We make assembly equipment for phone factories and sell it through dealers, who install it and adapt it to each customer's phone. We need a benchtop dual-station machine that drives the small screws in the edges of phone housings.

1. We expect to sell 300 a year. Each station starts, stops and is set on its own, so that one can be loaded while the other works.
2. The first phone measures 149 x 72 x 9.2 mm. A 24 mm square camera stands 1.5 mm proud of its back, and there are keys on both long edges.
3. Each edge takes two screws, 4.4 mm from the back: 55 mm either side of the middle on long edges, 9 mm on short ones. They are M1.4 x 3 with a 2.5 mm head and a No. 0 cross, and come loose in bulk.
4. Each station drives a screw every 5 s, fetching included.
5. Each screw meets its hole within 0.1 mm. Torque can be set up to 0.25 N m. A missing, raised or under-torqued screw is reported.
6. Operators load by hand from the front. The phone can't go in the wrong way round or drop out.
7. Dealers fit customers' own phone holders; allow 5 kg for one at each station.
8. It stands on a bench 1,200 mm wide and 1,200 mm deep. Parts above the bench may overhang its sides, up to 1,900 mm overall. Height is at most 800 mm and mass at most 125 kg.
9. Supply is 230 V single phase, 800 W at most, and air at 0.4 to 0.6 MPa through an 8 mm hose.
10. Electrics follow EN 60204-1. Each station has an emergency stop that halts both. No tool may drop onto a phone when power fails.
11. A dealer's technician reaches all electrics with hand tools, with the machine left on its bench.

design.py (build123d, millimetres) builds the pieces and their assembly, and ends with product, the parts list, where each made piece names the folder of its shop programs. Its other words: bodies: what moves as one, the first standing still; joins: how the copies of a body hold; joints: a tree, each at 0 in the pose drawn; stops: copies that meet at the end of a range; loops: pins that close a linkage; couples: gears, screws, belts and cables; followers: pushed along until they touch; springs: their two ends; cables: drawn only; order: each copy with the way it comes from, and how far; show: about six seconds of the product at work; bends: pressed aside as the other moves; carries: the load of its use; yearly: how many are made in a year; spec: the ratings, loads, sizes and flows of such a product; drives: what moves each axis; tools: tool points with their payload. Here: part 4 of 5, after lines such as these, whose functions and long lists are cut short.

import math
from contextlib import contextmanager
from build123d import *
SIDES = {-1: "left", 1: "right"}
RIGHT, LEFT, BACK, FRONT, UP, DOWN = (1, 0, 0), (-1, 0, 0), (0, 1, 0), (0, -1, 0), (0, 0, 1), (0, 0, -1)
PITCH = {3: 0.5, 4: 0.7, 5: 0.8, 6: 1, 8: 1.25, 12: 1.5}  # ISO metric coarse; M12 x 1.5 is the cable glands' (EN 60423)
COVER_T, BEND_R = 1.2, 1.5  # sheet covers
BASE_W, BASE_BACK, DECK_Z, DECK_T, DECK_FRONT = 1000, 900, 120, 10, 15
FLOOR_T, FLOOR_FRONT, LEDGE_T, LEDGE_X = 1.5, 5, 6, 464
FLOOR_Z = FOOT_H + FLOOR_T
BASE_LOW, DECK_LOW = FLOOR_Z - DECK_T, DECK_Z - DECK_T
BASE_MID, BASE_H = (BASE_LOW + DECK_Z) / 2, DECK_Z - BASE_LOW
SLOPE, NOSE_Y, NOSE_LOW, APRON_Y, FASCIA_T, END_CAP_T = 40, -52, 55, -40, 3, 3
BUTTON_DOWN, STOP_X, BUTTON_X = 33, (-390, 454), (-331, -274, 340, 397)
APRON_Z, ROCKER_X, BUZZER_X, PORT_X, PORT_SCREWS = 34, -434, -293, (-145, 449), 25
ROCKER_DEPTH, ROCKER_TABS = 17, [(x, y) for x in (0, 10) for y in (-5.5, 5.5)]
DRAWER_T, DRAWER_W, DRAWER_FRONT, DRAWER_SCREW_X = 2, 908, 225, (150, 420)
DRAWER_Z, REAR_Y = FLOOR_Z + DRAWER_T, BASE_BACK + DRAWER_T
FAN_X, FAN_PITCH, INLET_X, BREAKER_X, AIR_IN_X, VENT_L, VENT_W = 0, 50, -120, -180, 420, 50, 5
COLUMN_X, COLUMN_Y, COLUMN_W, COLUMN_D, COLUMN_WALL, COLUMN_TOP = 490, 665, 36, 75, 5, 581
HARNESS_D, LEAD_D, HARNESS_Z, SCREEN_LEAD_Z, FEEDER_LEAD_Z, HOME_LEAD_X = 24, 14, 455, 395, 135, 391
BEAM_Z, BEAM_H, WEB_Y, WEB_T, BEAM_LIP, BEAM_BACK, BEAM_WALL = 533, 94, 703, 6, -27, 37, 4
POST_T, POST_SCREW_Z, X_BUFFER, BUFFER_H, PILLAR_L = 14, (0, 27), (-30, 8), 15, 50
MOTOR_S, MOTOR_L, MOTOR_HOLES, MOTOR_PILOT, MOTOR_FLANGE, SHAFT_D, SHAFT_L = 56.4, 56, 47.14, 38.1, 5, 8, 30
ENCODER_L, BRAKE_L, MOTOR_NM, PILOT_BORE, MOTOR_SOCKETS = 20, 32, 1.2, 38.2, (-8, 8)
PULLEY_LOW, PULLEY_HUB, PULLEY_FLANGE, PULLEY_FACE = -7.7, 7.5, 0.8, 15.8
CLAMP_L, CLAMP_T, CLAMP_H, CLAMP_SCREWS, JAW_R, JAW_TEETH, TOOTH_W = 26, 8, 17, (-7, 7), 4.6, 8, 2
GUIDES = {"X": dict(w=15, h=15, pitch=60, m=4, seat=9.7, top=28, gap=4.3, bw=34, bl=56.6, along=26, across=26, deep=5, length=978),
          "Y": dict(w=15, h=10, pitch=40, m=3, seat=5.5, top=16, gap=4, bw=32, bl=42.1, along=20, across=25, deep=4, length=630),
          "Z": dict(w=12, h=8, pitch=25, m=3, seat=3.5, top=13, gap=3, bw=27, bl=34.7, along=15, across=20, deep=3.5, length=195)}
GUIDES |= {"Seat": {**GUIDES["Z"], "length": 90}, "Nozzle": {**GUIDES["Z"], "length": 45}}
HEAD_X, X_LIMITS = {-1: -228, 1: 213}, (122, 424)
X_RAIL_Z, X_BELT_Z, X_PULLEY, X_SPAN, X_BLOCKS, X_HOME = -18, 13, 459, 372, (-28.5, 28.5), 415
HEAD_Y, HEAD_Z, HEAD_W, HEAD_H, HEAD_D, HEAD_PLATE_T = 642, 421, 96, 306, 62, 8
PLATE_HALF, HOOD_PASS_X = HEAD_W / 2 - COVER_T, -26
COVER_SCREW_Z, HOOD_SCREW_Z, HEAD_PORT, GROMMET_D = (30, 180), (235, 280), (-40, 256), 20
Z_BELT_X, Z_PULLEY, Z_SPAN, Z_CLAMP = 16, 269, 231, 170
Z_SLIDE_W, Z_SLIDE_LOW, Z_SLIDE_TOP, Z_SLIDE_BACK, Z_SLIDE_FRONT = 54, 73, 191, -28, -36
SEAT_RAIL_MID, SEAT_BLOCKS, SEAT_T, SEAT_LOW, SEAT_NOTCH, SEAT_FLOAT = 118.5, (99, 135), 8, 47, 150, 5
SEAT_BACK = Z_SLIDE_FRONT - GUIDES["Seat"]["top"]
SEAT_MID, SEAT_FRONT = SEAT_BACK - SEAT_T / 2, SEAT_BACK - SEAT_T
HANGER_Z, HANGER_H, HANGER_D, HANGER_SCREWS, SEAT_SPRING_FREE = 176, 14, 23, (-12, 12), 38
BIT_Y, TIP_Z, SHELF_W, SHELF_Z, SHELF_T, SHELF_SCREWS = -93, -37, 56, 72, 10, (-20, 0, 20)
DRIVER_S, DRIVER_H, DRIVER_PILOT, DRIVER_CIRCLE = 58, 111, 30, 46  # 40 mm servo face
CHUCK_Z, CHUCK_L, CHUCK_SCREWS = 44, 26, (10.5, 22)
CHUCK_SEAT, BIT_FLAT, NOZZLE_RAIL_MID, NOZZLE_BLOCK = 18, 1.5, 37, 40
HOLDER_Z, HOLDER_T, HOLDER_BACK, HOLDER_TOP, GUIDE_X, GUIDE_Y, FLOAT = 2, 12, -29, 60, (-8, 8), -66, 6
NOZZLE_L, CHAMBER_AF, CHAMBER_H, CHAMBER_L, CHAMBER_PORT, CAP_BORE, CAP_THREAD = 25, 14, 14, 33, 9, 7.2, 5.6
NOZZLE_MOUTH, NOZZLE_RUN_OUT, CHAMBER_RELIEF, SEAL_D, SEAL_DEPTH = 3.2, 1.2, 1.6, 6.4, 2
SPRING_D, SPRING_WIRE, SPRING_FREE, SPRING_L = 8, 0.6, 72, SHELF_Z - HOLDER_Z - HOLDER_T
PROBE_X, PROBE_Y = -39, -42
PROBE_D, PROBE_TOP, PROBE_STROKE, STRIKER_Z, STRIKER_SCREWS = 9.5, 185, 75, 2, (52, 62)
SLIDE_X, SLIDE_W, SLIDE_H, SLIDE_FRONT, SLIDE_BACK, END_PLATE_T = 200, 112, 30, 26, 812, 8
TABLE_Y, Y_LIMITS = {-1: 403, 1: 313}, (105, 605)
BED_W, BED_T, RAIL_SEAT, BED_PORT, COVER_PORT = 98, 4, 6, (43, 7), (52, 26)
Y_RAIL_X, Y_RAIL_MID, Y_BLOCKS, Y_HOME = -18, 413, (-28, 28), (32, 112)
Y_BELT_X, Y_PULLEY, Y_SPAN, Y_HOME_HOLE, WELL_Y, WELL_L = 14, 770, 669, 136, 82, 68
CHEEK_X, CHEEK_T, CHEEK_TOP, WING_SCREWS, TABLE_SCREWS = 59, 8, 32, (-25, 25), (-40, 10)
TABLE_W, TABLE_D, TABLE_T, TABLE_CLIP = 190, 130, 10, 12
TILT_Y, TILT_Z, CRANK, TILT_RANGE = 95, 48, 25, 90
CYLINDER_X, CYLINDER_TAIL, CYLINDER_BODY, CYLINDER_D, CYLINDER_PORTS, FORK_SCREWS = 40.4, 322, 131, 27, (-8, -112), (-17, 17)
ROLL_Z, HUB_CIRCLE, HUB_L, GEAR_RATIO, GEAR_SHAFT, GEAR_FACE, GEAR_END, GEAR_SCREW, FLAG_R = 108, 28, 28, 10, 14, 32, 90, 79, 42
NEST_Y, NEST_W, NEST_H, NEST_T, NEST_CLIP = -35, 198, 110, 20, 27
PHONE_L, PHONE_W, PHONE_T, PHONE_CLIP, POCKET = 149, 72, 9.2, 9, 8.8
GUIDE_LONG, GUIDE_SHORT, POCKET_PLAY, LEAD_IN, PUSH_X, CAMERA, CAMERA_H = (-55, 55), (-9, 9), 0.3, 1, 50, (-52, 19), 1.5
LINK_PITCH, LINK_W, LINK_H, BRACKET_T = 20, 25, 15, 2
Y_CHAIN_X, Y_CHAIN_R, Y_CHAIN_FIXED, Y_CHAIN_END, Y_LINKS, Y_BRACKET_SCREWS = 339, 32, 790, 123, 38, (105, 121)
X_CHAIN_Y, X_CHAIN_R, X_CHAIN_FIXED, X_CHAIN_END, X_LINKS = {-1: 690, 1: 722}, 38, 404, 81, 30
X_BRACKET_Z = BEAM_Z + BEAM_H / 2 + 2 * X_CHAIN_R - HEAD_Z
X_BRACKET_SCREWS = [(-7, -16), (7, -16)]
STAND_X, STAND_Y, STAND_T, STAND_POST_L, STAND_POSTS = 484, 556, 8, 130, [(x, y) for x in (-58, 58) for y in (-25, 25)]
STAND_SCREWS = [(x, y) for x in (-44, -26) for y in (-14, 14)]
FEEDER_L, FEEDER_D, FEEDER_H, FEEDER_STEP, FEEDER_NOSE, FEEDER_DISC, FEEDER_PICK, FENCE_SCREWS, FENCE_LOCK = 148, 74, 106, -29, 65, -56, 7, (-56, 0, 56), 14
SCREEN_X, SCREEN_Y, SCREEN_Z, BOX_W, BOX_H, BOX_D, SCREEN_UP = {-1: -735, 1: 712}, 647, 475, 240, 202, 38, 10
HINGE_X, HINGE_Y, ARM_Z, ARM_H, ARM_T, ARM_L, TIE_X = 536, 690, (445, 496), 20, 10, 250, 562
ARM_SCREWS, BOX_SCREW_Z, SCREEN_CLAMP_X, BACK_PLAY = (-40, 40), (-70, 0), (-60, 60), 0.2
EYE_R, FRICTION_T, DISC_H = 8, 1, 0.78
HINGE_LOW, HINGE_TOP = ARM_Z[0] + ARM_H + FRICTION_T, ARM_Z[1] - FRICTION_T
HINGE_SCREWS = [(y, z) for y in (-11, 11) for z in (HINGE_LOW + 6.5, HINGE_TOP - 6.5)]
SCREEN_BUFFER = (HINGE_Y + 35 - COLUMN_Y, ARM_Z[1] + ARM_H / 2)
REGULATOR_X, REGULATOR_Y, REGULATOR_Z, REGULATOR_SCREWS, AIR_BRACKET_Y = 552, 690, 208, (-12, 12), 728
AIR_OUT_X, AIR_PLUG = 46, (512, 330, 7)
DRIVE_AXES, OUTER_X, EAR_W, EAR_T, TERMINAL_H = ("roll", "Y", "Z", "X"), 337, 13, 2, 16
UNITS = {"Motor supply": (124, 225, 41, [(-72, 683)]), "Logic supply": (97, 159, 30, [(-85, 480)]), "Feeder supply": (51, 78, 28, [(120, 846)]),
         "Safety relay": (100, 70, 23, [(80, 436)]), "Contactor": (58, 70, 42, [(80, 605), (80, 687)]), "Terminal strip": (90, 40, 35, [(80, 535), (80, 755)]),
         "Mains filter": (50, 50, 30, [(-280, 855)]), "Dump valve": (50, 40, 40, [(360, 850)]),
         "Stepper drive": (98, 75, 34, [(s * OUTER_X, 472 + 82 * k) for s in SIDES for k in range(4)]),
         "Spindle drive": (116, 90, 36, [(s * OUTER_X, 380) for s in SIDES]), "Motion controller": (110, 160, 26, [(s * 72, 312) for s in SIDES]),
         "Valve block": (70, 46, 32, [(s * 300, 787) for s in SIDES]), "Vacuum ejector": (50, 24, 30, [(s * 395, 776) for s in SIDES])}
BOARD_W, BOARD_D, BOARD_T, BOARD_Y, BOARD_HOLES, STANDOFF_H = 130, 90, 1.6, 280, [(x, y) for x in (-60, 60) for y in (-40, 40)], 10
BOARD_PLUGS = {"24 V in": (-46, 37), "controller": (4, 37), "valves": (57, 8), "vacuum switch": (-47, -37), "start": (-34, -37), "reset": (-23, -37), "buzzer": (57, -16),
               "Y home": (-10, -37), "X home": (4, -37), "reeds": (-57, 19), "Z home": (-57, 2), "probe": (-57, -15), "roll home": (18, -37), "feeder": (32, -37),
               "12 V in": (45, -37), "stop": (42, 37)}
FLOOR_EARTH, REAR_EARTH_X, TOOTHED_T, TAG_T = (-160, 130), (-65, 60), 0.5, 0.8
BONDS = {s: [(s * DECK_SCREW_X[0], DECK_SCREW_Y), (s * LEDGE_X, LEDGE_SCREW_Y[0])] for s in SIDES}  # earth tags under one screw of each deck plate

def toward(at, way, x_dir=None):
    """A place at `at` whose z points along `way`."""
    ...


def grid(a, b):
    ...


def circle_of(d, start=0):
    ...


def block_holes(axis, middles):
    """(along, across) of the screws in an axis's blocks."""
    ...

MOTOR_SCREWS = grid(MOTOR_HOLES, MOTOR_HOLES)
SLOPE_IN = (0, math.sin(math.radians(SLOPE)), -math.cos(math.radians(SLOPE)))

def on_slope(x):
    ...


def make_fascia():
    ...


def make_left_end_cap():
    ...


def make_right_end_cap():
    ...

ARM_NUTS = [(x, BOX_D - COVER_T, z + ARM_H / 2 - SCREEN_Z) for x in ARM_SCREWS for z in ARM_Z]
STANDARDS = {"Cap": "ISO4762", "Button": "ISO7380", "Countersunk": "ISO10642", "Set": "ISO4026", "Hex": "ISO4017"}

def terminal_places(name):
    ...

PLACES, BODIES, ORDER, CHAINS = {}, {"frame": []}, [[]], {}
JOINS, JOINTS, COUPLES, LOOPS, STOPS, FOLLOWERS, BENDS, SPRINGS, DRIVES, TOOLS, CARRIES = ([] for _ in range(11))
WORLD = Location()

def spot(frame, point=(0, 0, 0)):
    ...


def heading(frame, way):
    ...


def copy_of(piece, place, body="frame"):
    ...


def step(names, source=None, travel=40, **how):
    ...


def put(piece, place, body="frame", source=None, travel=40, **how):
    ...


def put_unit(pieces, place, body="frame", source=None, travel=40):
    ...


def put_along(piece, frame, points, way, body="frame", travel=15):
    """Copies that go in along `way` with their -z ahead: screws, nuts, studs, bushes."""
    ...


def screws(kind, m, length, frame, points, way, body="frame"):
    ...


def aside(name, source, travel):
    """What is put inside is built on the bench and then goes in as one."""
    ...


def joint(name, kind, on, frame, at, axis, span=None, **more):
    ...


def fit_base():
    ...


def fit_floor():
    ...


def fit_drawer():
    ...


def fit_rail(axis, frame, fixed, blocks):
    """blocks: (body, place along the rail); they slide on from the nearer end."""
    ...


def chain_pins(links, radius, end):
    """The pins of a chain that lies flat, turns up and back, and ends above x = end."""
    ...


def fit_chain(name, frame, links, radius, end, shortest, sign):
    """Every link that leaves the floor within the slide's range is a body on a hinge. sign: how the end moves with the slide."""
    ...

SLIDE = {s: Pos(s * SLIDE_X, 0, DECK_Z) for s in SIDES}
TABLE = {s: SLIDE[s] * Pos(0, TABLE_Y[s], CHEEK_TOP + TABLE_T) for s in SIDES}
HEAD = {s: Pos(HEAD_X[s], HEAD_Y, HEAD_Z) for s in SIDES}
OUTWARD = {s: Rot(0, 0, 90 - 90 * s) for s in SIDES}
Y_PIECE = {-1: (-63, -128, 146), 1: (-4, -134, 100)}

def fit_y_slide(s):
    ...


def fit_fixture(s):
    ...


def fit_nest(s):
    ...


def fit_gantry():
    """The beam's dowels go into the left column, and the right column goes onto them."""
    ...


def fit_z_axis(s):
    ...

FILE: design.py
def fit_driver(s):
    """The driver floats on Z, and the nozzle on the driver's seat, each on a ball rail: neither feels the screw's torque."""
    side, head = SIDES[s], HEAD[s]
    name, seat, spindle, floating = (f"{part} {side}" for part in ("Z", "seat", "spindle", "float"))
    tip, shelf, chuck = head * Pos(0, BIT_Y, TIP_Z), head * Pos(0, BIT_Y, SHELF_Z), head * Pos(0, BIT_Y, CHUCK_Z) * Rot(0, 0, 90)
    chamber, driver, notch = tip * Pos(0, 0, NOZZLE_L), shelf * Pos(0, 0, SHELF_T) * Rot(0, 0, 90), head * Pos(0, SEAT_MID, SEAT_NOTCH)
    fit_rail("Seat", head * toward((0, Z_SLIDE_FRONT, SEAT_RAIL_MID), FRONT, UP), name, [(seat, z - SEAT_RAIL_MID) for z in SEAT_BLOCKS])
    with aside(seat, FRONT, 40):
        plate = put("Driver seat", head, seat)
        put("Driver shelf", shelf, seat, FRONT)
        screws("Countersunk", 4, 20, head, [(x, SEAT_BACK, SHELF_Z + SHELF_T / 2) for x in SHELF_SCREWS], FRONT, seat)
        striker = put("Probe striker", head, seat, LEFT)
        screws("Button", 3, 8, head, [(-Z_SLIDE_W / 2 - BRACKET_T, SEAT_MID, z) for z in STRIKER_SCREWS], RIGHT, seat)
    screws("Cap", 3, 8, head, [(b, SEAT_FRONT + 3, a) for a, b in block_holes("Seat", SEAT_BLOCKS)], BACK, seat)
    hanger = put("Seat hanger", head * Pos(0, 0, HANGER_Z), name, FRONT)
    screws("Cap", 4, 25, head, [(x, Z_SLIDE_FRONT - HANGER_D + 5, HANGER_Z + HANGER_H / 2) for x in HANGER_SCREWS], BACK, name)
    SPRINGS.append({"copy": put("Seat spring", notch, seat, FRONT), "from": [seat, spot(notch)], "to": [name, spot(notch, (0, 0, HANGER_Z - SEAT_NOTCH))]})
    rod, = put_along("Seat post", head, [(0, SEAT_MID, HANGER_Z + HANGER_H)], DOWN, seat, 55)
    servo = step([copy_of("Driver rotor", driver, spindle), *[copy_of(piece, driver, seat) for piece in ("Driver", "Driver caps")],
                  *[copy_of(piece, driver * Pos(0, 0, DRIVER_H), seat) for piece in ("Driver socket", "Driver plug")]], UP)
    screws("Cap", 4, 16, shelf, [(x, y, 0) for x, y in circle_of(DRIVER_CIRCLE, 45)], UP, seat)
    put("Chuck", chuck, spindle, DOWN)
    screws("Set", 4, 4, chuck, [(0, 7.5, CHUCK_SCREWS[1])], FRONT, spindle)
    bit = put("Bit", tip * Rot(0, 0, 90), spindle, DOWN)
    screws("Set", 3, 6, chuck, [(0, BIT_FLAT + 6, CHUCK_SCREWS[0])], FRONT, spindle)
    with aside(f"nozzle {side}", DOWN, 70):
        holder = put("Nozzle holder", head, floating)
        fit_rail("Nozzle", head * toward((0, Z_SLIDE_FRONT, NOZZLE_RAIL_MID), FRONT, UP), floating, [(seat, NOZZLE_BLOCK - NOZZLE_RAIL_MID)])
        put("Vacuum chamber", chamber * Rot(0, 0, 90), floating, DOWN)
        put("O-ring", chamber * Pos(0, 0, CHAMBER_L - SEAL_DEPTH + 0.75), floating, UP)
        put("Chamber cap", chamber * Pos(0, 0, CHAMBER_H + HOLDER_T), floating, UP)
        nozzle = put("Nozzle", tip, floating, DOWN)
        for k in SIDES:
            put("Elbow", chamber * toward((k * CHAMBER_AF / 2, 0, CHAMBER_PORT), (k, 0, 0), (0, 0, k)), floating, (k, 0, 0))
    screws("Cap", 3, 8, head, [(b, SEAT_FRONT + 3, a) for a, b in block_holes("Nozzle", [NOZZLE_BLOCK])], BACK, seat)
    for x in GUIDE_X:
        foot = head * Pos(x, GUIDE_Y, HOLDER_Z + HOLDER_T)
        SPRINGS.append({"copy": put("Float spring", foot, seat, RIGHT, 60), "from": [floating, spot(foot)], "to": [seat, spot(foot, (0, 0, SPRING_L))]})
    posts = put_along("Guide post", head, [(x, GUIDE_Y, HOLDER_Z) for x in GUIDE_X], UP, seat, 82)
    put("Y piece", head * Pos(*Y_PIECE[s]), name, FRONT)  # it hangs in its three tubes, and is moved with Z
    joint(seat, "slide", name, head, (0, SEAT_BACK + 7, SEAT_RAIL_MID), UP, (0, SEAT_FLOAT))
    joint(spindle, "hinge", seat, driver, (0, 0, 0), DOWN)
    joint(floating, "slide", seat, head, (0, SEAT_BACK + 7, NOZZLE_BLOCK), UP, (0, FLOAT))
    STOPS.extend([{"joint": seat, "at": 0, "between": [rod, hanger]}, {"joint": seat, "at": SEAT_FLOAT, "between": [plate, hanger]},
                  {"joint": floating, "at": 0, "between": [holder, posts[0]]}, {"joint": floating, "at": FLOAT, "between": [nozzle, bit]}])
    FOLLOWERS.append({"joint": f"probe {side}", "between": [BODIES[f"probe {side}"][0], striker], "toward": -1})
    DRIVES.append({"joint": spindle, "by": [servo[1], servo[0]], "rated": 0.32, "peak": 0.95, "speed": 6000})  # 100 W, direct


def fit_head_covers(s):
    side, head, carriage = SIDES[s], HEAD[s], f"X {SIDES[s]}"
    bracket = head * Pos(-s * HEAD_W / 2, X_CHAIN_Y[s] - HEAD_Y, X_BRACKET_Z) * OUTWARD[-s]
    with aside(f"head cover {side}", UP, 320):
        put("Head cover", head, carriage)
        for k in SIDES:
            put_along("Grommet", head, [(k * HEAD_W / 2, *HEAD_PORT)], (-k, 0, 0), carriage)
    with aside(f"hood {side}", BACK, 140):
        hood = put("Motor hood", head, carriage)
        for nut in put_along("Clinch nut M3", bracket, [(-COVER_T, y, z) for y, z in X_BRACKET_SCREWS], RIGHT, carriage):
            JOINS.append([nut, hood, "press"])
        put("Head chain bracket", bracket, carriage, (-s, 0, 0))
        screws("Button", 3, 6, bracket, [(BRACKET_T, y, z) for y, z in X_BRACKET_SCREWS], LEFT, carriage)
    for k in SIDES:
        screws("Button", 3, 6, head, [(k * HEAD_W / 2, HEAD_PLATE_T / 2, z) for z in COVER_SCREW_Z + HOOD_SCREW_Z], (-k, 0, 0), carriage)


def fit_feeder(s):
    foot = Pos(s * STAND_X, STAND_Y, DECK_Z) * OUTWARD[s]
    top = foot * Pos(0, 0, 2 * STAND_T + STAND_POST_L)
    with aside(f"stand {SIDES[s]}", UP, 30):
        put("Stand foot", foot)
        put_along("Stand post", foot, [(x, y, STAND_T) for x, y in STAND_POSTS], DOWN)
        screws("Countersunk", 5, 16, foot, [(x, y, 0) for x, y in STAND_POSTS], UP)
    screws("Button", 5, 12, foot, [(x, y, STAND_T - 3) for x, y in STAND_SCREWS], DOWN)
    put("Stand top", top, source=UP)
    screws("Countersunk", 5, 16, top, [(x, y, 0) for x, y in STAND_POSTS], DOWN)
    put_unit(["Feeder", "Feeder fittings"], top, source=UP)
    for k in SIDES:
        fence = top * OUTWARD[k] * Pos(0, -FEEDER_D / 2, 0)
        put("Feeder fence", fence, source=heading(fence, FRONT), travel=20)
        screws("Button", 3, 6, fence, [(x, -BRACKET_T, -STAND_T / 2) for x in FENCE_SCREWS], BACK)
        screws("Cap", 4, 8, fence, [(0, -BRACKET_T, FENCE_LOCK)], BACK)


def fit_screen(s):
    name, box = f"screen {SIDES[s]}", Pos(SCREEN_X[s], SCREEN_Y, SCREEN_Z)
    pin = Pos(s * HINGE_X, HINGE_Y, 0) * OUTWARD[s]
    put("Screen hinge", pin, source=(s, 0, 0))
    screws("Cap", 4, 16, pin, [(EYE_R - 7, y, z) for y, z in HINGE_SCREWS], LEFT)
    for z, face in zip(ARM_Z, (HINGE_LOW - FRICTION_T, HINGE_TOP)):
        washer = put("Friction washer", pin * Pos(0, 0, face), source=(s, 0, 0))
        arm = put("Screen arm", pin * Pos(0, 0, z), name, (s, 0, 0))
    screws("Cap", 6, 80, pin, [(0, 0, ARM_Z[1] + ARM_H)], DOWN, name)  # head and nut both turn with the arms
    for way in (UP, DOWN):
        put("Disc spring", pin * toward((0, 0, ARM_Z[0] - DISC_H), way), name, DOWN)
    put_along("Lock nut", pin, [(0, 0, ARM_Z[0] - 2 * DISC_H)], UP, name)
    JOINS.append([put("Cable tie", Pos(s * TIE_X, HINGE_Y, ARM_Z[0]), name, in_place="tied"), BODIES[name][0], "tie"])
    joint(name, "hinge", "frame", pin, (0, 0, SCREEN_Z), (0, 0, -s), (-71.5, 90), holds_by=[washer, arm])
    buffer, = put_along("Buffer", Pos(s * COLUMN_X, COLUMN_Y, 0), [(s * COLUMN_W, *SCREEN_BUFFER)], (-s, 0, 0))
    STOPS.append({"joint": name, "at": -71.5, "between": [arm, buffer]})
    with aside(name, FRONT, 40):
        put("Screen box", box, name)
        panel = box * Pos(0, 0, SCREEN_UP)
        put_unit(["Touch screen", "Screen glass"], panel, name, FRONT)
        for k in SIDES:
            edge = panel * Rot(0, 90 - 90 * k, 0)
            step([copy_of("Screen clamp", edge * Pos(x, 0, 0), name) for x in SCREEN_CLAMP_X], path=[[0, 0, 5 * k], [0, 45, 0]])
            screws("Set", 4, 20, edge, [(x, COVER_T + 20, 72) for x in SCREEN_CLAMP_X], FRONT, name)
        with aside(f"{name} back", BACK, 30):
            back = put("Screen back", box, name)
            nuts = put_along("Clinch nut M4", box, ARM_NUTS, BACK, name)
            for k in SIDES:
                nuts = nuts + put_along("Clinch nut M3", box, [(k * (BOX_W / 2 - 2 * COVER_T - BACK_PLAY), BOX_D - 10, z) for z in BOX_SCREW_Z], (k, 0, 0), name)
            JOINS.extend([nut, back, "press"] for nut in nuts)
            put_along("Grommet", box, [(0, BOX_D, -80)], FRONT, name)
        for k in SIDES:
            screws("Button", 3, 6, box, [(k * BOX_W / 2, BOX_D - 10, z) for z in BOX_SCREW_Z[:1 if k > 0 else 2]], (-k, 0, 0), name)
        put_along("Thumb screw", box, [(BOX_W / 2, BOX_D - 10, BOX_SCREW_Z[1])], LEFT, name)
    screws("Cap", 4, 16, box, [(x, BOX_D + ARM_T, z) for x, _, z in ARM_NUTS], FRONT, name)


def fit_regulator():
    place = Pos(REGULATOR_X, REGULATOR_Y, REGULATOR_Z)
    put("Regulator bracket", place, source=RIGHT)
    screws("Button", 4, 8, WORLD, [(COLUMN_X + COLUMN_W + BRACKET_T, AIR_BRACKET_Y, REGULATOR_Z + z) for z in REGULATOR_SCREWS], LEFT)
    put_unit(["Regulator", "Filter bowl", "Gauge"], place, source=RIGHT, travel=90)
    screws("Button", 4, 8, place, [(30, 20 + BRACKET_T, z) for z in REGULATOR_SCREWS], FRONT)
    put("Air plug", toward(AIR_PLUG, FRONT), source=RIGHT)


def fit_chains(s):
    fit_chain(f"Y {SIDES[s]}", toward((s * Y_CHAIN_X, Y_CHAIN_FIXED, DECK_Z + LINK_H / 2), UP, FRONT), Y_LINKS, Y_CHAIN_R,
              *[Y_CHAIN_FIXED - Y_CHAIN_END - y for y in (TABLE_Y[s], Y_LIMITS[1])], -1)
    fit_chain(f"X {SIDES[s]}", toward((s * X_CHAIN_FIXED, X_CHAIN_Y[s], BEAM_Z + (BEAM_H + LINK_H) / 2), UP, (-s, 0, 0)), X_LINKS, X_CHAIN_R,
              *[X_CHAIN_FIXED + X_CHAIN_END - x for x in (abs(HEAD_X[s]), X_LIMITS[1])], -s)


fit_base()
for station in SIDES:
    fit_y_slide(station)
fit_gantry()
fit_floor()
for station in SIDES:
    for fit in (fit_fixture, fit_nest, fit_feeder, fit_z_axis, fit_driver, fit_head_covers, fit_screen):
        fit(station)
fit_regulator()
for station in SIDES:
    fit_chains(station)
fit_drawer()

# ---------------------------------------------------------------- cables and hoses

CABLES, TAKEN, LOGIC_RAIL, MOTOR_RAIL = [], {}, ("Terminal strip", 0), ("Terminal strip", 1)
BLACK, GREY, RED, EARTH, TUBE = "black rubber", "grey rubber", "#c8505a plastic", "#9db52a plastic", "#e6e6e2 plastic"
LOOM_Z, LOOM_Y, LOOP_X, LOOP_Y = 75, 822, 420, 520  # the harness runs under the cross members, and changes lanes behind the Y motors
LANES = [(-6.2, 0), (-1.4, 1.5), (2.3, -2), (6.4, 0.5), (-1.6, -2.6), (2.4, 2.2)]  # across a chain's window


def run(d, *stops, sweep=4):
    """Places and directions along a line of corners, each rounded to `sweep` diameters where there is room. A name among them sets the body."""
    corners, body = [], "frame"
    for stop in stops:
        if isinstance(stop, str):
            body = stop
        else:
            corners.append((body, Vector(*stop)))
    legs = [b - a for (_, a), (_, b) in zip(corners, corners[1:])]
    needs = [0, *[sweep * d * math.tan(math.radians(min(a.get_angle(b), 170)) / 2) + 0.1 for a, b in zip(legs, legs[1:])], 0]
    room = [1, *[min(1, 0.97 * leg.length / (a + b + 1e-9)) for leg, a, b in zip(legs, needs, needs[1:])], 1]
    cuts = [need * min(a, b) for need, a, b in zip(needs, room, room[1:])]
    return [[corners[k + end][0], [round(v, 1) for v in corners[k + end][1] + leg.normalized() * cuts[k + end] * (1 - 2 * end)], [round(v, 3) for v in leg.normalized()]]
            for k, leg in enumerate(legs) for end in (0, 1)]


def cable(d, finish, *stops, sweep=4):
    CABLES.append({"d": d, "finish": finish, "through": run(d, *stops, sweep=sweep)})


def on(frame, *points):
    return [spot(frame, p) for p in points]


def take(*what):
    TAKEN[what] = TAKEN.get(what, -1) + 1
    return TAKEN[what]


def terminal(name, which=0):
    """A plug of an interface board or the next free terminal of a unit, and the corner above it."""
    if name in BOARD_PLUGS:
        x, y, z = spot(PLACES["Interface board"][which], (*BOARD_PLUGS[name], BOARD_T))
    else:
        x, y, z = spot(Pos(*UNITS[name][3][which], DRAWER_Z - 4), terminal_places(name)[take(name, which)])
    return [(x, y, z), (x, y, LOOM_Z)]


def link(d, finish, source, target):
    a, b = terminal(*source), terminal(*target)
    apart = len({(x > SLIDE_X) - (x < -SLIDE_X) for x, _, _ in (a[1], b[1])}) > 1
    cable(d, finish, *a, *[(x, LOOM_Y, z) for x, y, z in (a[1], b[1]) if apart and y < LOOM_Y - 15], *b[::-1])


def outgoing(s, source, y):
    """Over the drawer's front edge, and back along a side rail to y: the slack that lets the drawer out."""
    start, (row, level) = terminal(*source), divmod(take(s), 6)
    x, front, z = s * (LOOP_X + 5.5 * row), DRAWER_FRONT - 25 - 5.5 * row, LOOM_Z - 5.5 * level
    return [*start, (start[1][0], front, LOOM_Z), (x, front, z), (x, y, z)]


def to_front(s, source):
    way, (row, level) = outgoing(s, source, LOOP_Y), divmod(take(s, "front"), 6)
    return [*way, *[(s * (472 + 5.5 * row), y, LOOM_Z - 5.5 * level) for y in (LOOP_Y, 160)]]


def through_chain(name, lane):
    chain = CHAINS[name]
    return [[body, spot(place, (LINK_PITCH / 2, *LANES[lane])), heading(place, RIGHT)] for k, (body, place) in enumerate(zip(chain["bodies"], chain["places"])) if not 0 < k < chain["first"] - 1]


def chain_ends(name, lane, lead):
    """Corners in line with a chain: before and at its anchor, at and after its moving end."""
    places, (y, z) = CHAINS[name]["places"], LANES[lane]
    return on(places[0], (-lead, y, z), (0, y, z)), on(places[-1], (LINK_PITCH + 7, y, z), (LINK_PITCH + 7 + lead, y, z))


def up_column(s, source, slot, height, spread):
    """From the drawer into a column, and out of its rear wall."""
    u, v = math.cos(math.radians(36 * slot)) * (slot < 10), math.sin(math.radians(36 * slot)) * (slot < 10)
    x, y, z = s * (COLUMN_X + COLUMN_W / 2), COLUMN_Y + COLUMN_D / 2 + 8 * u, BASE_MID + 8 * v
    return [*outgoing(s, source, COLUMN_Y - 20), (s * 450, y, z), (x + s * (4 - 3 * v), y, z), (x - s * spread * v, y, height - spread * u),
            (x - s * spread * v, COLUMN_Y + COLUMN_D + (30 if spread else 45), height - spread * u)]


def motor_socket(piece, which, socket, lead=22):
    return on(PLACES[piece][which], *[(MOTOR_S / 2 + out, MOTOR_SOCKETS[socket], -ENCODER_L / 2) for out in (lead, -3)])


def wire_earth():
    level, wall, (supply, bond) = DECK_LOW - LEDGE_T - 2, BASE_BACK - 2, REAR_EARTH_X
    cable(3, EARTH, *[(x, y, BASE_MID - 8) for x, y in ((INLET_X, REAR_Y - 26), (INLET_X, 855))], (supply, 855, 42), (supply, wall, 42), (supply, wall, BASE_MID - 4.5))
    for s, ((x, y), (u, v)) in BONDS.items():  # from the drawer's second stud, with slack, to side rails, deck plates and fascia
        lane, front = bond + 20 * s, DRAWER_FRONT - 15
        cable(3, EARTH, (bond + 4.5 * s, wall, BASE_MID), (lane, wall, BASE_MID), *[(*p, LOOM_Z) for p in ((lane, 870), (lane, front), (s * 413, front), (s * 413, LOOP_Y + 20))],
              (s * 448, LOOP_Y + 20, 90), (u, v + 40, level), (u, v + 4.5, level))
        cable(3, EARTH, (u - s * 4.5, v, level), (u - s * 25, v, level), (u - s * 25, 140, LOOM_Z), (x, 140, LOOM_Z), (x, 55, LOOM_Z), (x, 55, level), (x, y + 4.5, level))
    (x, y), (u, v) = BONDS[-1][0], FLOOR_EARTH
    cable(3, EARTH, (x - 4.5, y, level), (x - 30, y, level), (x - 30, 50, 60), (u + 30, v, FLOOR_Z + 2), (u + 4.5, v, FLOOR_Z + 2))


def wire_mains():
    cable(5, GREY, (INLET_X, REAR_Y - 26, LOOM_Z), (INLET_X, LOOM_Y, LOOM_Z), *terminal("Mains filter")[::-1])
    poles = [[(BREAKER_X + x, y, LOOM_Z) for y in (BASE_BACK - 36, LOOM_Y + 6 - x)] for x in (-6, 6)]
    cable(5, GREY, *poles[0], *terminal("Mains filter")[::-1])
    back = to_front(-1, ["Logic supply"])
    forth = [*poles[1], *[(-148, y, LOOM_Z) for y in (LOOM_Y, back[2][1])], *[(x, y, z - 33) for x, y, z in back[3:]]]
    for s, way in zip(SIDES, (forth, back)):  # each cable parts into live and neutral at the rocker
        splice = (ROCKER_X + 5 + 20 * s, 25, 52)
        cable(5, GREY, *way, (splice[0], 110, splice[2]), splice)
        for x, z in ROCKER_TABS[s + 1:s + 3]:
            y = APRON_Y + ROCKER_DEPTH + 11
            cable(2.4, RED if z > 0 else "#2a5fb0 plastic", splice, (splice[0], y + 2, splice[2] + z / 2), (splice[0], y, APRON_Z + z), (ROCKER_X + x + 3.8 * s, y, APRON_Z + z))
    for finish, source, target in ((GREY, ["Logic supply"], ["Feeder supply"]), (GREY, ["Logic supply"], ["Motor supply"]), (RED, ["Logic supply"], LOGIC_RAIL),
                                   (RED, ["Motor supply"], ("Contactor", 0)), (RED, ("Contactor", 0), ("Contactor", 1)), (RED, ("Contactor", 1), MOTOR_RAIL)):
        link(5, finish, source, target)
    for target in (LOGIC_RAIL, ("Contactor", 0), ("Contactor", 1), ["Dump valve"], *[(name, n) for name in ("Motion controller", "stop") for n in (0, 1)]):
        link(3, RED, ["Safety relay"], target)
    for x, finish in ((FAN_X - 2, RED), (FAN_X + 2, BLACK)):
        cable(1.6, finish, *terminal(*LOGIC_RAIL), (x, 830, LOOM_Z), (x, 855, BASE_MID), (x, BASE_BACK - 25, BASE_MID))
    backs = [[on(toward(on_slope(x), SLOPE_IN), (u, 0, 52), (u, 0, 32)) for u in (-3.5, 3.5)] for x in STOP_X]
    cable(3.5, RED, *backs[0][1][::-1], *backs[1][0])
    for s, back, x in zip(SIDES, (backs[0][0], backs[1][1]), (BUTTON_X[0], BUTTON_X[-1])):  # each stop, and the second contact of each reset button
        cable(3.5, RED, *to_front(s, ["Safety relay"]), (back[0][0], 110, LOOM_Z), *back)
        cable(3, RED, *to_front(s, ["Safety relay"]), (x + 4, 110, LOOM_Z), *on(toward(on_slope(x), SLOPE_IN), (4, 0, 44), (4, 0, 28)))


def wire_station(s):
    n, side, head, table = (s + 1) // 2, SIDES[s], HEAD[s], TABLE[s]
    x_body, y_body, z_body = (f"{axis} {side}" for axis in "XYZ")
    drive = {axis: ("Stepper drive", 4 * n + k) for k, axis in enumerate(DRIVE_AXES)}
    control, servo, valves, ejector = ((name, n) for name in ("Motion controller", "Spindle drive", "Valve block", "Vacuum ejector"))
    for unit in [*drive.values(), servo]:
        link(5, RED, MOTOR_RAIL, unit)
        link(4, GREY, control, unit)
    link(4, TUBE, valves, ejector)
    for source, target in ((LOGIC_RAIL, control), (LOGIC_RAIL, ("24 V in", n)), (["Feeder supply"], ("12 V in", n))):
        link(3.5, RED, source, target)
    for d, plug, unit in ((6, "controller", control), (3, "valves", valves), (3, "vacuum switch", ejector)):
        link(d, GREY, (plug, n), unit)
    for plug, x in zip(("start", "reset"), BUTTON_X[2 * n:2 * n + 2][::s]):
        cable(3, GREY, *to_front(s, (plug, n)), (x, 110, LOOM_Z), *on(toward(on_slope(x), SLOPE_IN), (0, 0, 44), (0, 0, 28)))
    buzzer = (BUZZER_X + 3 * s, APRON_Z + 4)
    cable(2.5, RED, *to_front(s, ("buzzer", n)), (buzzer[0], 130, LOOM_Z), (buzzer[0], 40, buzzer[1]), (buzzer[0], APRON_Y + 20, buzzer[1]))
    cable(4, GREY, *to_front(s, control), (PORT_X[n], 110, LOOM_Z), (PORT_X[n], -14, APRON_Z + 2), (PORT_X[n], APRON_Y + FASCIA_T + 12, APRON_Z + 2))
    home = spot(SLIDE[s], (Y_HOME[0], Y_HOME[1] + 12, BED_T + 3.5))
    cable(2.5, GREY, *to_front(s, ("Y home", n)), (home[0], Y_HOME_HOLE, LOOM_Z), (home[0], Y_HOME_HOLE, home[2]), home)
    for socket, d in enumerate((4.5, 4)):  # power, encoder
        plug, start = motor_socket("Motor encoder", n, socket, 40), terminal(*drive["Y"])
        cable(d, BLACK, *start, (start[1][0], DRAWER_FRONT - 20, LOOM_Z), (plug[0][0], DRAWER_FRONT - 20, plug[0][2]), plug[1])
        plug = motor_socket("Motor encoder", 2 + n, socket, 24 + 6 * socket)
        cable(d, BLACK, *up_column(s, drive["X"], 6 + socket, HARNESS_Z, 7.5), (s * 505, 790 + 6 * socket, 500), (plug[0][0], 790, 500), *plug)
    lead = (s * HOME_LEAD_X, BEAM_Z + X_BELT_Z)
    cable(2.5, GREY, *up_column(s, ("X home", n), 8, HARNESS_Z, 7.5), (s * 505, 765, 497), (lead[0], 755, 497), (lead[0], 755, lead[1]), (lead[0], WEB_Y - 5, lead[1]), (s * (X_HOME - 12), WEB_Y - 5, lead[1] + JAW_R))

    # to the table, through its chain
    throttles, sensor_z = PLACES["Throttle"][2 * n:2 * n + 2], ROLL_Z - FLAG_R
    for lane, d, finish, source, tail in (
            *[(1 + k, d, BLACK, drive["roll"], [*on(table, (s * 115, 240, 56 + 6 * k), (-76, 240, 60 + 8 * k)), f"tilt {side}", *motor_socket("Motor encoder", 4 + n, k, 48)]) for k, d in enumerate((4.5, 4))],
            *[(3 * k, 4, TUBE, valves, [*on(table, *[(-60, 228 + 45 * k, 48), (90, 228 + 45 * k, 48)] * (s < 0)), f"cylinder {side}", *on(throttles[k], (0, 50, 12), (0, 6, 12))]) for k in (0, 1)],
            (4, 2.5, GREY, ("reeds", n), [*on(table, (s * 85, 235, 42), (74, 260, 44)), f"cylinder {side}", *on(PLACES["Cylinder"][n], (30, 0, -86), (16, 0, -81))]),
            (5, 2.5, GREY, ("roll home", n), [*on(table, (s * 115, 250, 52), (-82, 250, 52)), f"tilt {side}", *on(table, (-82, 118, 88), (-38, 112, 84), (-34, 90, sensor_z), (0, 90, sensor_z)),
                                              spot(PLACES["Roll sensor"][n], (0, 0, 60))])):
        before, after = chain_ends(y_body, lane, 24 + LANES[lane][1])
        inside = run(d, *outgoing(s, source, 700), (s * LOOP_X, 750, LOOM_Z + 8), (*before[0][:2], LOOM_Z + 8), *before)
        CABLES.append({"d": d, "finish": finish, "through": inside + through_chain(y_body, lane) + run(d, y_body, *after, *tail, sweep=6)})

    # to the head, through the column and its chain
    fork = Pos(*Y_PIECE[s])
    plug_top = SHELF_Z + SHELF_T + DRIVER_H + 68
    bight = {-1: [(-88, -44, 256), (-124, -50, 180), (-100, -65, 152), (-68, -85, 222), (-40, BIT_Y, 292), (0, BIT_Y, 285)],
             1: [(74, -44, 256), (70, -75, 185), (38, -140, 165), (2, -140, 225), (2, -136, 294), (0, BIT_Y, 294)]}[s]
    for lane, d, finish, source, (v, w), tail in (
            (0, 5, BLACK, servo, (-4, 0), [*on(head, *bight[:2]), f"seat {side}", *on(head, *bight[2:], (0, BIT_Y, plug_top))]),
            *[(1 + k, d, BLACK, drive["Z"], (2, 9 * k - 4.5), [*on(head, (HOOD_PASS_X, HEAD_PORT[0] + 2, HEAD_PORT[1] + 9 * k - 4.5), (HOOD_PASS_X, 50, HEAD_PORT[1] + 9 * k - 4.5), (HOOD_PASS_X, 92, 214)),
                                                             *motor_socket("Z motor encoder", n, k, 27)]) for k, d in enumerate((4.5, 4))],
            (3, 4, TUBE, ejector, (-3.5, 4.8), [*on(head, *[(s * x, HEAD_PORT[0] - 3.5, HEAD_PORT[1] + 4.8) for x in (49, 64)], (s * 60, -100, 262)), z_body, *on(head * fork, (0, 0, 70), (0, 0, 8))]),
            (4, 2.5, GREY, ("Z home", n), (5.5, 0), on(head, (-s * 15 - 10, HEAD_PORT[0] + 5.5, HEAD_PORT[1]), (-4, -6, 228), (Z_BELT_X + JAW_R, -3.5, 210), (Z_BELT_X + JAW_R, -3.5, Z_CLAMP + 12))),
            (5, 2.5, GREY, ("probe", n), (-3, -5), on(head, (-30, HEAD_PORT[0] - 3, HEAD_PORT[1] - 5), (PROBE_X, PROBE_Y, 205), (PROBE_X, PROBE_Y, TIP_Z + PROBE_TOP)))):
        before, after = chain_ends(x_body, lane, 22)
        behind, port = 768 + 4 * lane, (HEAD_PORT[0] + v, HEAD_PORT[1] + w)
        inside = run(d, *up_column(s, source, lane, HARNESS_Z, 7.5), (s * 510, behind + 10, 505), (s * 422, behind, 505), (s * 422, behind, 590),
                     (s * 444, (behind + before[0][1]) / 2 - 4, 612), *before)
        onward = run(d, x_body, *after, *on(head, (-s * 66, 14, 272 + w), (-s * 82, *port), (-s * 50, *port)), *tail, sweep=7)
        CABLES.append({"d": d, "finish": finish, "through": inside + through_chain(x_body, lane) + onward})
    for k, elbow in zip(SIDES, PLACES["Elbow"][2 * n:]):
        cable(4, TUBE, z_body, *on(head * fork, (5.5 * k, 0, -6), (5.5 * k, 0, -45)), f"float {side}", *on(elbow, (22 * k, 52, 12), (0, 40, 12), (0, 6, 12)), sweep=12)

    box = Pos(SCREEN_X[s], SCREEN_Y, SCREEN_Z)
    sag = [(-546, 785, 400), (-543, 702, 451), (-557, 698, 451), (-582, 698, 451), (-615, 706, 424)] if s < 0 else [(546, 780, 440), (543, 702, 461), (557, 698, 461), (571, 698, 461), (595, 706, 474), (690, 730, 345), (760, 735, 350)]
    cable(5, BLACK, *up_column(s, control, 9, SCREEN_LEAD_Z, 0), f"screen {side}", *sag, *on(box, (0, BOX_D + 35, -80), (0, 14, -80), (0, 14, SCREEN_UP - 68.5)), sweep=5)
    top = Pos(s * STAND_X, STAND_Y, DECK_Z + 2 * STAND_T + STAND_POST_L) * OUTWARD[s]
    reach = {-1: 58, 1: 24}[s]
    splice = spot(top, (FEEDER_L / 2 + 6, 0, -14))
    cable(5, BLACK, *up_column(s, ("feeder", n), 10, FEEDER_LEAD_Z, 0), (s * 560, 785, FEEDER_LEAD_Z), (s * 560 + 22 + 8 * s, 625, 125), (splice[0], 600, 200), splice, sweep=5)
    for v, finish in ((-1, RED), (1, BLACK)):
        cable(1.6, finish, splice, *on(top, (FEEDER_L / 2 + 0.5 * reach, v, -0.9 * reach), (FEEDER_L / 2 + reach, v, -0.5 * reach), (FEEDER_L / 2 + 0.7 * reach, v, 12), (FEEDER_L / 2, v, 16)), sweep=20)
    cable(1.6, GREY, splice, *on(top, (FEEDER_L / 2 + 8, 8 * s, 8), (FEEDER_L / 2, 8 * s, 8)))  # screw ready


def lay_air():
    x, y, z = REGULATOR_X + 40, REGULATOR_Y, REGULATOR_Z
    plug = PLACES["Air plug"][0]
    cable(8, TUBE, (x, y, z + 22), (x, y, 290), (685, y, 344), (762, y, 280), (712, y + 10, 160), (540, 700, 92), (628, 575, 85), (535, 555, 70), *on(plug, (0, 0, -90), (0, 0, 12)), sweep=14)
    outlet = [(REGULATOR_X + AIR_OUT_X, y + v, z) for v in (10, 110)]
    cable(8, TUBE, *outlet, (510, 930, 108), (340, 960, 152), (AIR_IN_X, REAR_Y + 90, BASE_MID), (AIR_IN_X, REAR_Y, BASE_MID), sweep=6)
    inlet = terminal("Dump valve")
    cable(6, TUBE, (AIR_IN_X, BASE_BACK - 10, BASE_MID), (AIR_IN_X, 870, BASE_MID), (AIR_IN_X, inlet[1][1], LOOM_Z), *inlet[::-1])
    for n in (0, 1):
        link(6, TUBE, ["Dump valve"], ("Valve block", n))


wire_earth()
wire_mains()
for station in SIDES:
    wire_station(station)
lay_air()

# ---------------------------------------------------------------- one cycle of both stations

SHOW, POSE = [], {}


def chain_pose(name, travel):
    """The hinges of a slide's cable chain when the slide has moved so far."""
    chain = CHAINS[name]
    now, drawn = chain_pins(chain["links"], chain["radius"], chain["end"] + chain["sign"] * travel)[1], chain["angles"]
    return {chain["bodies"][k]: round(now[k + 1] - now[k] - drawn[k + 1] + drawn[k], 4) for k in range(chain["first"], chain["links"] - 1)}


for first in [j["after"] for j in JOINTS if "after" in j]:
    first |= chain_pose(*next(iter(first.items())))


def move(seconds, **axes):
    """Each axis has one value, or one for each side. X and Y go in short steps, so that their chains roll link by link."""
    goal = {f"{axis} {side}": value[s] if isinstance(value, dict) else value for axis, value in axes.items() for s, side in SIDES.items()}
    count = max([1, *[math.ceil(abs(goal[name] - POSE.get(name, 0)) / 8) for name in goal if name in CHAINS]])
    for k in range(1, count + 1):
        pose = {name: round(POSE.get(name, 0) + (value - POSE.get(name, 0)) * k / count, 3) for name, value in goal.items()}
        for name in CHAINS.keys() & goal.keys():
            pose |= chain_pose(name, pose[name])
        SHOW.append({"move": dict(sorted(pose.items())), "seconds": round(seconds / count, 4), "steady": count > 1})
    POSE.update(goal)


def heads_at(x):
    return {s: s * x - HEAD_X[s] for s in SIDES}


def tables_at(y):
    return {s: y - TABLE_Y[s] for s in SIDES}


TIP_HEIGHT = HEAD_Z + TIP_Z
PICK_Z = DECK_Z + 2 * STAND_T + STAND_POST_L + FEEDER_NOSE + 5 - TIP_HEIGHT
SCREW_Z = DECK_Z + CHEEK_TOP + TABLE_T + ROLL_Z + PHONE_W / 2 - 2 - TIP_HEIGHT  # 2 past the phone's edge, which the two floats take up
WORK_Y = HEAD_Y + BIT_Y - (NEST_Y - NEST_T + POCKET / 2)
move(1.0, Y=tables_at(250), X=heads_at(STAND_X + FEEDER_DISC - FEEDER_PICK))  # tables to the operator, heads to the feeders
move(0.7, tilt=TILT_RANGE, Z=PICK_Z, spindle=180)  # nests lie flat for loading; each nozzle takes a screw
for swing in (90, 0):  # the fingers are opened and shut by hand
    move(0.3, **{f"{side} finger": swing for side in SIDES.values()})
move(0.7, tilt=0, Z=0)
move(1.3, Y=tables_at(WORK_Y), X=heads_at(SLIDE_X + GUIDE_LONG[0]))
move(0.45, Z=SCREW_Z + 4)
move(0.1, Z=SCREW_Z, seat=4)  # it holds the driver back
move(0.4, seat=2, spindle=180 + 2 * 360 / 0.3)  # the driver follows it in at 0.3 a turn, until the nozzle lands on the frame
move(0.2, seat=1, float=1, spindle=180 + 3 * 360 / 0.3)  # the nozzle backs off, the head seats, and the probe reads its depth
move(0.1, Z=SCREW_Z + 2, seat=0, float=0)
move(0.4, Z=0)
move(1.2, Y=0, X=0, roll=180)  # the other edge comes up

# ---------------------------------------------------------------- pieces


def thread(d, start, end, male=False, pitch=None):
    return {"male": male, "d": d, "pitch": pitch or PITCH[d], "from": list(start), "to": list(end)}


def along_z(d, points, low, high, male=False, pitch=None):
    return [thread(d, (x, y, low), (x, y, high), male, pitch) for x, y in points]


def made(names, material, finish, **more):
    return {name: {"folder": name.lower().replace(" ", "_"), "material": material, "finish": finish, **more} for name in names.split(", ")}


def bought(name, material, finish, grams, threads=(), **more):
    return {"bought": name, "material": material, "finish": finish, "grams": grams, **({"threads": threads} if threads else {}), **more}


MIDDLE = [(0, 0)]
STEPPER = "closed-loop stepper motor NEMA 23, 1.2 N m, 48 V 2.8 A, 1000-line encoder, D shaft 8 x 30"

BRAKED = "closed-loop stepper motor NEMA 23, 1.2 N m, 48 V 2.8 A, 1000-line encoder, power-off brake 24 V"
SERVO = "servo screwdriver motor 48 V 100 W, 0.32 N m, with encoder and plug"
RAM = "round air cylinder ISO 6432 20 x 60, magnetic piston, with two reed switches"
FEEDER = "rotary-disc screw feeder M1 to M2, 12 V 6 W"
PANEL = "touch screen 7 inch, 24 V 8 W"
PROBE = "displacement sensor, 9.5 mm body, 75 mm stroke, drawn out against its spring, 24 V"
GEARBOX = "planetary gearbox 60 mm, 10:1, 15 N m, backlash 1 arcmin, NEMA 23 input, keyed shaft 14"
IDLER = "toothed idler pulley HTD 3M, 20 teeth, 15 mm belt, two flanges, two ball bearings, bore 5"
PLUNGER = "sprung ball plunger M5 with hexagon socket and acetal ball, 14 long, 6 to 12 N"
AIR_SET = "filter regulator G1/4, 1 to 8 bar, with gauge"
ROCKER = "lit rocker switch 31 x 25, two poles, 230 V 16 A"
E_STOP = "emergency stop 16 mm, twist release, 2 NC, 24 V 3 A, with guard"
CHAIN = "cable drag chain 10 x 18, pitch 20"
RAILS = {"X": ("profile rail and carriage 15", 1415, 180), "Y": ("profile rail and carriage miniature 15", 668, 59), "Z": ("profile rail and carriage miniature 12", 127, 34)}
ELECTRICS = {"Motor supply": ("enclosed power supply 230 V to 48 V 600 W", "aluminium", 1200), "Logic supply": ("enclosed power supply 230 V to 24 V 150 W", "aluminium", 480),
             "Feeder supply": ("enclosed power supply 230 V to 12 V 25 W", "aluminium", 200), "Mains filter": ("mains filter 230 V 6 A", "zinc steel", 160),
             "Safety relay": ("safety relay 24 V, two channels, three outputs, feedback loop, manual reset, with rail clip", "yellow plastic", 190),
             "Contactor": ("contactor 48 V DC 25 A with mirror contact, coil 24 V", "grey plastic", 230),
             "Terminal strip": ("distribution terminal block 60 V 20 A, two poles, eleven ways", "grey plastic", 110),
             "Stepper drive": ("closed-loop stepper drive 48 V 5 A", "black paint", 280),
             "Spindle drive": ("servo drive 48 V 10 A with torque control", "black paint", 400), "Motion controller": ("five-axis motion controller 24 V 6 W", "dark grey paint", 450),
             "Dump valve": ("soft-start dump valve 3/2, normally closed, solenoid 24 V 2 W", "aluminium", 170),
             "Valve block": ("solenoid valve block 24 V 3 W, one 5/3 valve with exhaust centre and one 3/2 valve", "aluminium", 240),
             "Vacuum ejector": ("vacuum ejector with filter and vacuum switch 24 V", "black plastic", 60)}

PIECES = {
    **made("Fascia", "aluminium 6063-T6", "#d4d5d7 paint"),
    **made("Side rail, Left column, Right column, Beam, Beam cover, Y bed, Y cover", "aluminium 6063-T6", "aluminium"),
    **made("Left inner deck, Right inner deck, Left outer deck, Right outer deck, Cross member", "aluminium 6061-T6", "aluminium"),
    **made("Left end cap, Right end cap, Middle post, X saddle, Belt jaw, Belt keeper, Tensioner, Head plate, Z slide, Z stop, Driver seat, Seat hanger, Driver shelf, Probe bracket, "
           "Y end plate, Y stop, Y saddle, Y cheek, Table, Rest block, Tilt stop, Pivot bracket, Cradle cheek, Cradle bar, Upright, Roll hub, Nest, Finger, Finger pad, "
           "Edge clip, Cylinder fork, Column cap, Stand foot, Stand top, Screen hinge, Screen arm", "aluminium 6061-T6", "aluminium"),
    **made("Chuck, Tilt shaft, Stand post", "stainless steel 303", "stainless steel"),
    **made("Vacuum chamber", "stainless steel 303", "stainless steel",
           threads=[*along_z(5, MIDDLE, CHAMBER_RELIEF, 6.5), *along_z(10, MIDDLE, CHAMBER_L - 9, CHAMBER_L - 3, True, 1), thread(5, (0, -7, CHAMBER_PORT), (0, 7, CHAMBER_PORT))]),
    **made("Chamber cap", "stainless steel 303", "stainless steel", threads=along_z(10, MIDDLE, 0, CAP_THREAD, pitch=1)),
    **made("Nozzle", "stainless steel 420", "stainless steel", threads=along_z(5, MIDDLE, NOZZLE_L + NOZZLE_RUN_OUT, NOZZLE_L + 5, True)),
    **made("Head cover, Motor hood, Screen box, Screen back", "steel DC01", "#cfd0cb paint"),
    **made("Floor", "galvanised steel DX51D", "zinc steel"),
    **made("Drawer", "aluminium 5052-H32", "aluminium"),
    **made("Head chain bracket, Table chain bracket, Feeder fence, Regulator bracket, Probe striker, Belt pad", "stainless steel 304", "stainless steel"),
    **made("Nozzle holder", "aluminium 6061-T6", "black anodised aluminium"),
    **made("Float spring, Seat spring", "stainless steel 304", "stainless steel"),
    **made("Interface board", "FR4", "green plastic"),
    **{name: {"bought": f"{STANDARDS[name.split()[0]]} {name.split()[-1]}", "finish": "stainless steel"} for name in PLACES if " screw M" in name},
    "Cap screw M4x8": {"bought": "ISO4762 M4x8", "finish": "blackened steel"},
    **{name: {"bought": standard} for name, standard in {
        "Nut M3": "ISO4032 M3", "Nut M4": "ISO4032 M4", "Earth nut": "ISO4032 M4", "Nut M8": "ISO4032 M8", "Rod nut": "ISO4035 M8", "Lock nut": "ISO7040 M6",
        "Buffer washer": "ISO7089 M5", "Crank washer": "ISO7089 M6", "Tilt wave washer": "DIN137 M8", "Stud M4": "STUD M4x10", "Stud M6": "STUD M6x12",
        "Clinch nut M3": "CLINCH M3", "Clinch nut M4": "CLINCH M4", "Standoff": "STANDOFF M3x10", "O-ring": "ORING 4x1.5",
        **{f"Dowel {size}": f"ISO2338 {size}" for size in ("3x6", "4x16", "6x16", "8x32")}}.items()},
    **{f"Panel nut M{m}": bought(f"panel nut M{m} x 1", "brass", "chrome", round(m / 6.5, 1), along_z(m, MIDDLE, 0, 3, pitch=1)) for m in (8, 12, 16, 19)},
    **{f"{axis} rail": bought(name, "bearing steel", "ground steel", grams) for axis, (name, grams, _) in RAILS.items()},
    "Seat rail": bought(RAILS["Z"][0], "bearing steel", "ground steel", 58),
    "Nozzle rail": bought(RAILS["Z"][0], "bearing steel", "ground steel", 29),
    **{f"{axis} block": bought(name, "bearing steel", "ground steel", grams, along_z(GUIDES[axis]["m"], block_holes(axis, [0]), GUIDES[axis]["top"], GUIDES[axis]["top"] - GUIDES[axis]["deep"]))
       for axis, (name, _, grams) in RAILS.items()},
    **{piece: bought(name, "aluminium" if "plastic" not in finish else "PA6", finish, grams) for piece, (name, finish, grams) in ELECTRICS.items()},
    "Relay rail": bought("top-hat rail 35 x 7.5, 25 long, on an angle bracket", "steel", "zinc steel", 42),
    "Motor": bought(STEPPER, "steel", "black paint", 480),
    "Motor rotor": bought(STEPPER, "steel", "ground steel", 220),
    "Motor encoder": bought(STEPPER, "aluminium", "dark grey plastic", 90),
    "Z motor": bought(BRAKED, "steel", "black paint", 480),
    "Z motor rotor": bought(BRAKED, "steel", "ground steel", 235),
    "Z motor brake": bought(BRAKED, "steel", "zinc steel", 330),
    "Z motor encoder": bought(BRAKED, "aluminium", "dark grey plastic", 90),
    "Pulley": bought("timing pulley HTD 3M, 20 teeth, 15 mm belt, bore 8", "aluminium 6061", "aluminium", 14,
                     [thread(4, (4, 0, PULLEY_HUB / 2), (8, 0, PULLEY_HUB / 2)), thread(4, (0, 4, PULLEY_HUB / 2), (0, 8, PULLEY_HUB / 2))]),
    **{f"{axis} belt": bought(f"timing belt HTD 3M, 15 wide, endless, {2 * span + 60} long", "rubber", "black rubber", round(span / 12), flexible=True)
       for axis, span in (("X", X_SPAN), ("Y", Y_SPAN), ("Z", Z_SPAN))},
    "Idler": bought(IDLER, "aluminium 6061", "aluminium", 10),
    "Idler hub": bought(IDLER, "bearing steel", "ground steel", 2.6),
    "Idler sleeve": bought("spacer sleeve 5.1 x 8 x 2", "steel", "zinc steel", 0.47),
    "Long idler sleeve": bought("spacer sleeve 5.1 x 8 x 6", "steel", "zinc steel", 1.4),
    "Pillar": bought("hexagon pillar 8 x 50, male and female M4", "steel", "zinc steel", 21, [*along_z(4, MIDDLE, 0, -6, True), *along_z(4, MIDDLE, PILLAR_L, PILLAR_L - 8)]),
    "End buffer": bought("rubber buffer 15 x 15, stud M4 x 6", "rubber", "dark grey rubber", 6, along_z(4, MIDDLE, 0, -6, True)),
    "Middle foot": bought("rubber foot 30 x 25, female M6", "rubber", "black rubber", 30, along_z(6, MIDDLE, 0, 13)),
    "Buffer": bought("rubber buffer 10 x 15, stud M4 x 6", "rubber", "dark grey rubber", 3, along_z(4, MIDDLE, 0, -6, True)),
    "Foot": bought("rubber foot 30 x 25, stud M8 x 20", "rubber", "black rubber", 40, along_z(8, MIDDLE, 0, -20, True)),
    "Grommet": bought("split rubber grommet for a 20 mm hole", "rubber", "light grey rubber", 1),
    "Harness bush": bought("ribbed push-in cable bush for a 24 mm hole", "PA6", "black plastic", 1.2),
    "Lead bush": bought("ribbed push-in cable bush for a 14 mm hole", "PA6", "black plastic", 0.6),
    "Wave washer": bought("wave spring washer 6.2 x 10, free height 1.2, 60 N at 0.5", "spring steel", "blackened steel", 0.12, flexible=True),
    "Disc spring": bought("disc spring DIN 2093 A, 12.5 x 6.2 x 0.7, 660 N", "spring steel", "blackened steel", 0.51),
    "Friction washer": bought("fibre friction washer 6.2 x 16 x 1", "phenolic laminate", "dark grey plastic", 0.23),
    "Tilt shim": bought("shim ring DIN 988 8 x 14 x 0.5", "steel", "ground steel", 0.4),
    "Toothed washer": bought("toothed lock washer DIN 6797 A 4.3", "spring steel", "zinc steel", 0.12),
    "Foot washer": bought("large washer 8.4 x 30 x 1.5", "steel", "zinc steel", 7.6),
    "Thumb screw": bought("knurled thumb screw M3 x 6", "aluminium", "chrome", 7, along_z(3, MIDDLE, 0, -6, True)),
    "Bumper": bought("self-adhesive rubber bumper 7.9 x 2.2", "rubber", "black rubber", 0.08),
    "Glide strip": bought("self-adhesive nylon glide tape 10 x 0.5, 90 long", "PA6", "white plastic", 0.5),
    "Cable gland": bought("cable gland M12 x 1.5 for 3 to 6.5 mm", "PA6", "black plastic", 3, along_z(12, MIDDLE, 0, -7, True)),
    "Cable tie": bought("cable tie 3.6 x 100", "PA6", "black plastic", 0.4, flexible=True),
    "Home sensor": bought("convergent reflective photoelectric sensor, range 2.5 to 8 mm, 24 V NPN", "PBT", "black plastic", 4),
    **{piece: bought(CHAIN, "PA6", "black plastic", 3) for piece in ("Chain anchor", "Chain link", "Chain end")},
    "Driver": bought(SERVO, "aluminium", "#0a84d8 paint", 480),
    "Driver caps": bought(SERVO, "aluminium", "black paint", 130, along_z(4, circle_of(DRIVER_CIRCLE, 45), 0, 8)),
    "Driver rotor": bought(SERVO, "steel", "ground steel", 170),
    "Driver socket": bought(SERVO, "brass", "chrome", 15),
    "Driver plug": bought(SERVO, "PA6", "black plastic", 12),
    "Bit": bought("screwdriver bit No. 0 cross, 4 mm shank with a drive flat, 98 long", "tool steel", "ground steel", 7),
    "Guide post": bought("shoulder screw ISO 7379 6 x 70, M5", "steel", "ground steel", 19, along_z(5, MIDDLE, -70, -79, True)),
    "Seat post": bought("shoulder screw 5 x 40, M4", "steel", "ground steel", 8.5, along_z(4, MIDDLE, -40, -48, True)),
    "Crank pin": bought("shoulder screw ISO 7379 8 x 12, M6", "steel", "ground steel", 11, along_z(6, MIDDLE, -12, -23, True)),
    "Finger pin": bought("stepped shoulder screw 6 x 8, M4", "steel", "blackened steel", 5, along_z(4, MIDDLE, -8, -15, True)),
    "Ball plunger": bought(PLUNGER, "steel", "blackened steel", 1.7, along_z(5, MIDDLE, -0.4, -14.3, True)),
    "Plunger ball": bought(PLUNGER, "acetal", "white plastic", 0.02),
    "Throttle": bought("push-in elbow G1/8 for 4 mm tube, with exhaust throttle", "PBT", "#e8e6df plastic", 14, along_z(9.73, MIDDLE, 0, -5, True, 0.907)),
    "Air plug": bought("quick coupling plug for 8 mm air hose", "brass", "chrome", 28),
    "Breaker": bought("panel circuit breaker 230 V 6 A, two poles, push to reset, neck M12 x 1", "PA6", "black plastic", 30, along_z(12, MIDDLE, 0, 9, True, 1)),
    "Elbow": bought("push-in elbow M5 for 4 mm tube", "PBT", "#e8e6df plastic", 4, along_z(5, MIDDLE, 0, -4, True)),
    "Y piece": bought("push-in Y connector for 4 mm tube", "PBT", "#e8e6df plastic", 5),
    "Probe": bought(PROBE, "stainless steel", "stainless steel", 35),
    "Probe plunger": bought(PROBE, "steel", "blackened steel", 13),
    "Cylinder": bought(RAM, "aluminium", "aluminium", 160, [thread(9.73, (0, CYLINDER_D / 2, z), (0, CYLINDER_D / 2 - 6, z), pitch=0.907) for z in CYLINDER_PORTS]),
    "Piston rod": bought(RAM, "stainless steel", "chrome", 69, along_z(8, MIDDLE, 29, 49, True)),
    "Reed switches": bought(RAM, "PA6", "black plastic", 8),
    "Rod end": bought("rod end, female M8, bore 8", "steel", "zinc steel", 43, [thread(8, (0, 36, 0), (0, 20, 0))]),
    "Tilt bush": bought("flanged sintered bush 8 x 10 x 10", "bronze", "bronze", 3),
    "Gearbox": bought(GEARBOX, "steel", "aluminium", 560, along_z(4, MOTOR_SCREWS, GEAR_END, GEAR_END - 12)),
    "Gearbox output": bought(GEARBOX, "steel", "ground steel", 290),
    "Gearbox input": bought(GEARBOX, "steel", "ground steel", 50, [thread(4, (0, 4, GEAR_SCREW), (0, 11, GEAR_SCREW))]),
    "Roll sensor": bought("inductive proximity sensor M8 x 1, 2 mm, 24 V NPN", "brass", "chrome", 15, along_z(8, MIDDLE, 0, 56, True, 1)),
    "Phone": bought("phone housing, the workpiece", "glass", "black plastic", 170, prop=True),
    "Feeder": bought(FEEDER, "steel", "#1e1c1a paint", 1900, [thread(4, (0, s * FEEDER_D / 2, FENCE_LOCK), (0, s * (FEEDER_D / 2 - 8), FENCE_LOCK)) for s in SIDES]),
    "Feeder fittings": bought(FEEDER, "stainless steel", "stainless steel", 170),
    "Touch screen": bought(PANEL, "ABS", "#2b2c2e plastic", 520),
    "Screen glass": bought(PANEL, "glass", "#5d6573 plastic", 50),
    "Screen clamp": bought("panel clamp M4 for touch screens", "steel", "zinc steel", 6, [thread(4, (0, 10, 72), (0, 18, 72))]),
    "Emergency stop": bought(E_STOP, "PA6", "#e6d21e plastic", 22, along_z(16, MIDDLE, 0, -14, True, 1)),
    "Stop mushroom": bought(E_STOP, "PA6", "#b3141a plastic", 6),
    "Push button": bought("metal push button 19 mm, 2 NO, 24 V 2 A", "stainless steel", "chrome", 20, along_z(19, MIDDLE, 0, -14, True, 1)),
    "Buzzer": bought("panel buzzer 16 mm, 24 V 0.5 W", "ABS", "black plastic", 9, along_z(16, MIDDLE, 0, -20, True, 1)),
    "Power switch": bought(ROCKER, "PA6", "black plastic", 14),
    "Power rocker": bought(ROCKER, "PC", "#c0181c plastic", 2),
    "Port": bought("D-sub socket DE-9 with M3 nuts", "steel", "#1c2a3c plastic", 8, along_z(3, [(s * PORT_SCREWS / 2, 0) for s in SIDES], 0, -4)),
    "Mains inlet": bought("IEC C14 inlet 230 V 10 A with fuse T6.3 A", "PA6", "black plastic", 18),
    "Earth tag": bought("ring terminal M4, earth", "brass", "brass", 0.33),
    "Air bulkhead": bought("push-in reducing bulkhead union M12 x 1, 8 to 6 mm tube", "brass", "chrome", 18, along_z(12, MIDDLE, 0, -20, True, 1)),
    "Fan": bought("fan 60 x 25, 24 V 2 W, with M4 inserts", "PBT", "black plastic", 60, along_z(4, grid(FAN_PITCH, FAN_PITCH), 0, 10)),
    "Regulator": bought(AIR_SET, "aluminium", "black paint", 260,
                        [*[thread(4, (30, 20, z), (30, 12, z)) for z in REGULATOR_SCREWS], *along_z(30, MIDDLE, -18, -11, pitch=1.5), thread(10, (0, -20, 0), (0, -12, 0), pitch=1)]),
    "Filter bowl": bought(AIR_SET, "PC", "clear", 20, along_z(30, MIDDLE, -18, -11, True, 1.5)),
    "Gauge": bought(AIR_SET, "ABS", "#1f7fc0 plastic", 25, [thread(10, (0, -20, 0), (0, -14, 0), True, 1)]),
}


def copies(piece, shape):
    return [place * shape for place in PLACES[piece]]


if __name__ == "__main__":
    assembly = Compound(children=[
        *copies("Fascia", make_fascia()),  # Fascia
        *copies("Left end cap", make_left_end_cap()),  # Left end cap
        *copies("Right end cap", make_right_end_cap()),  # Right end cap
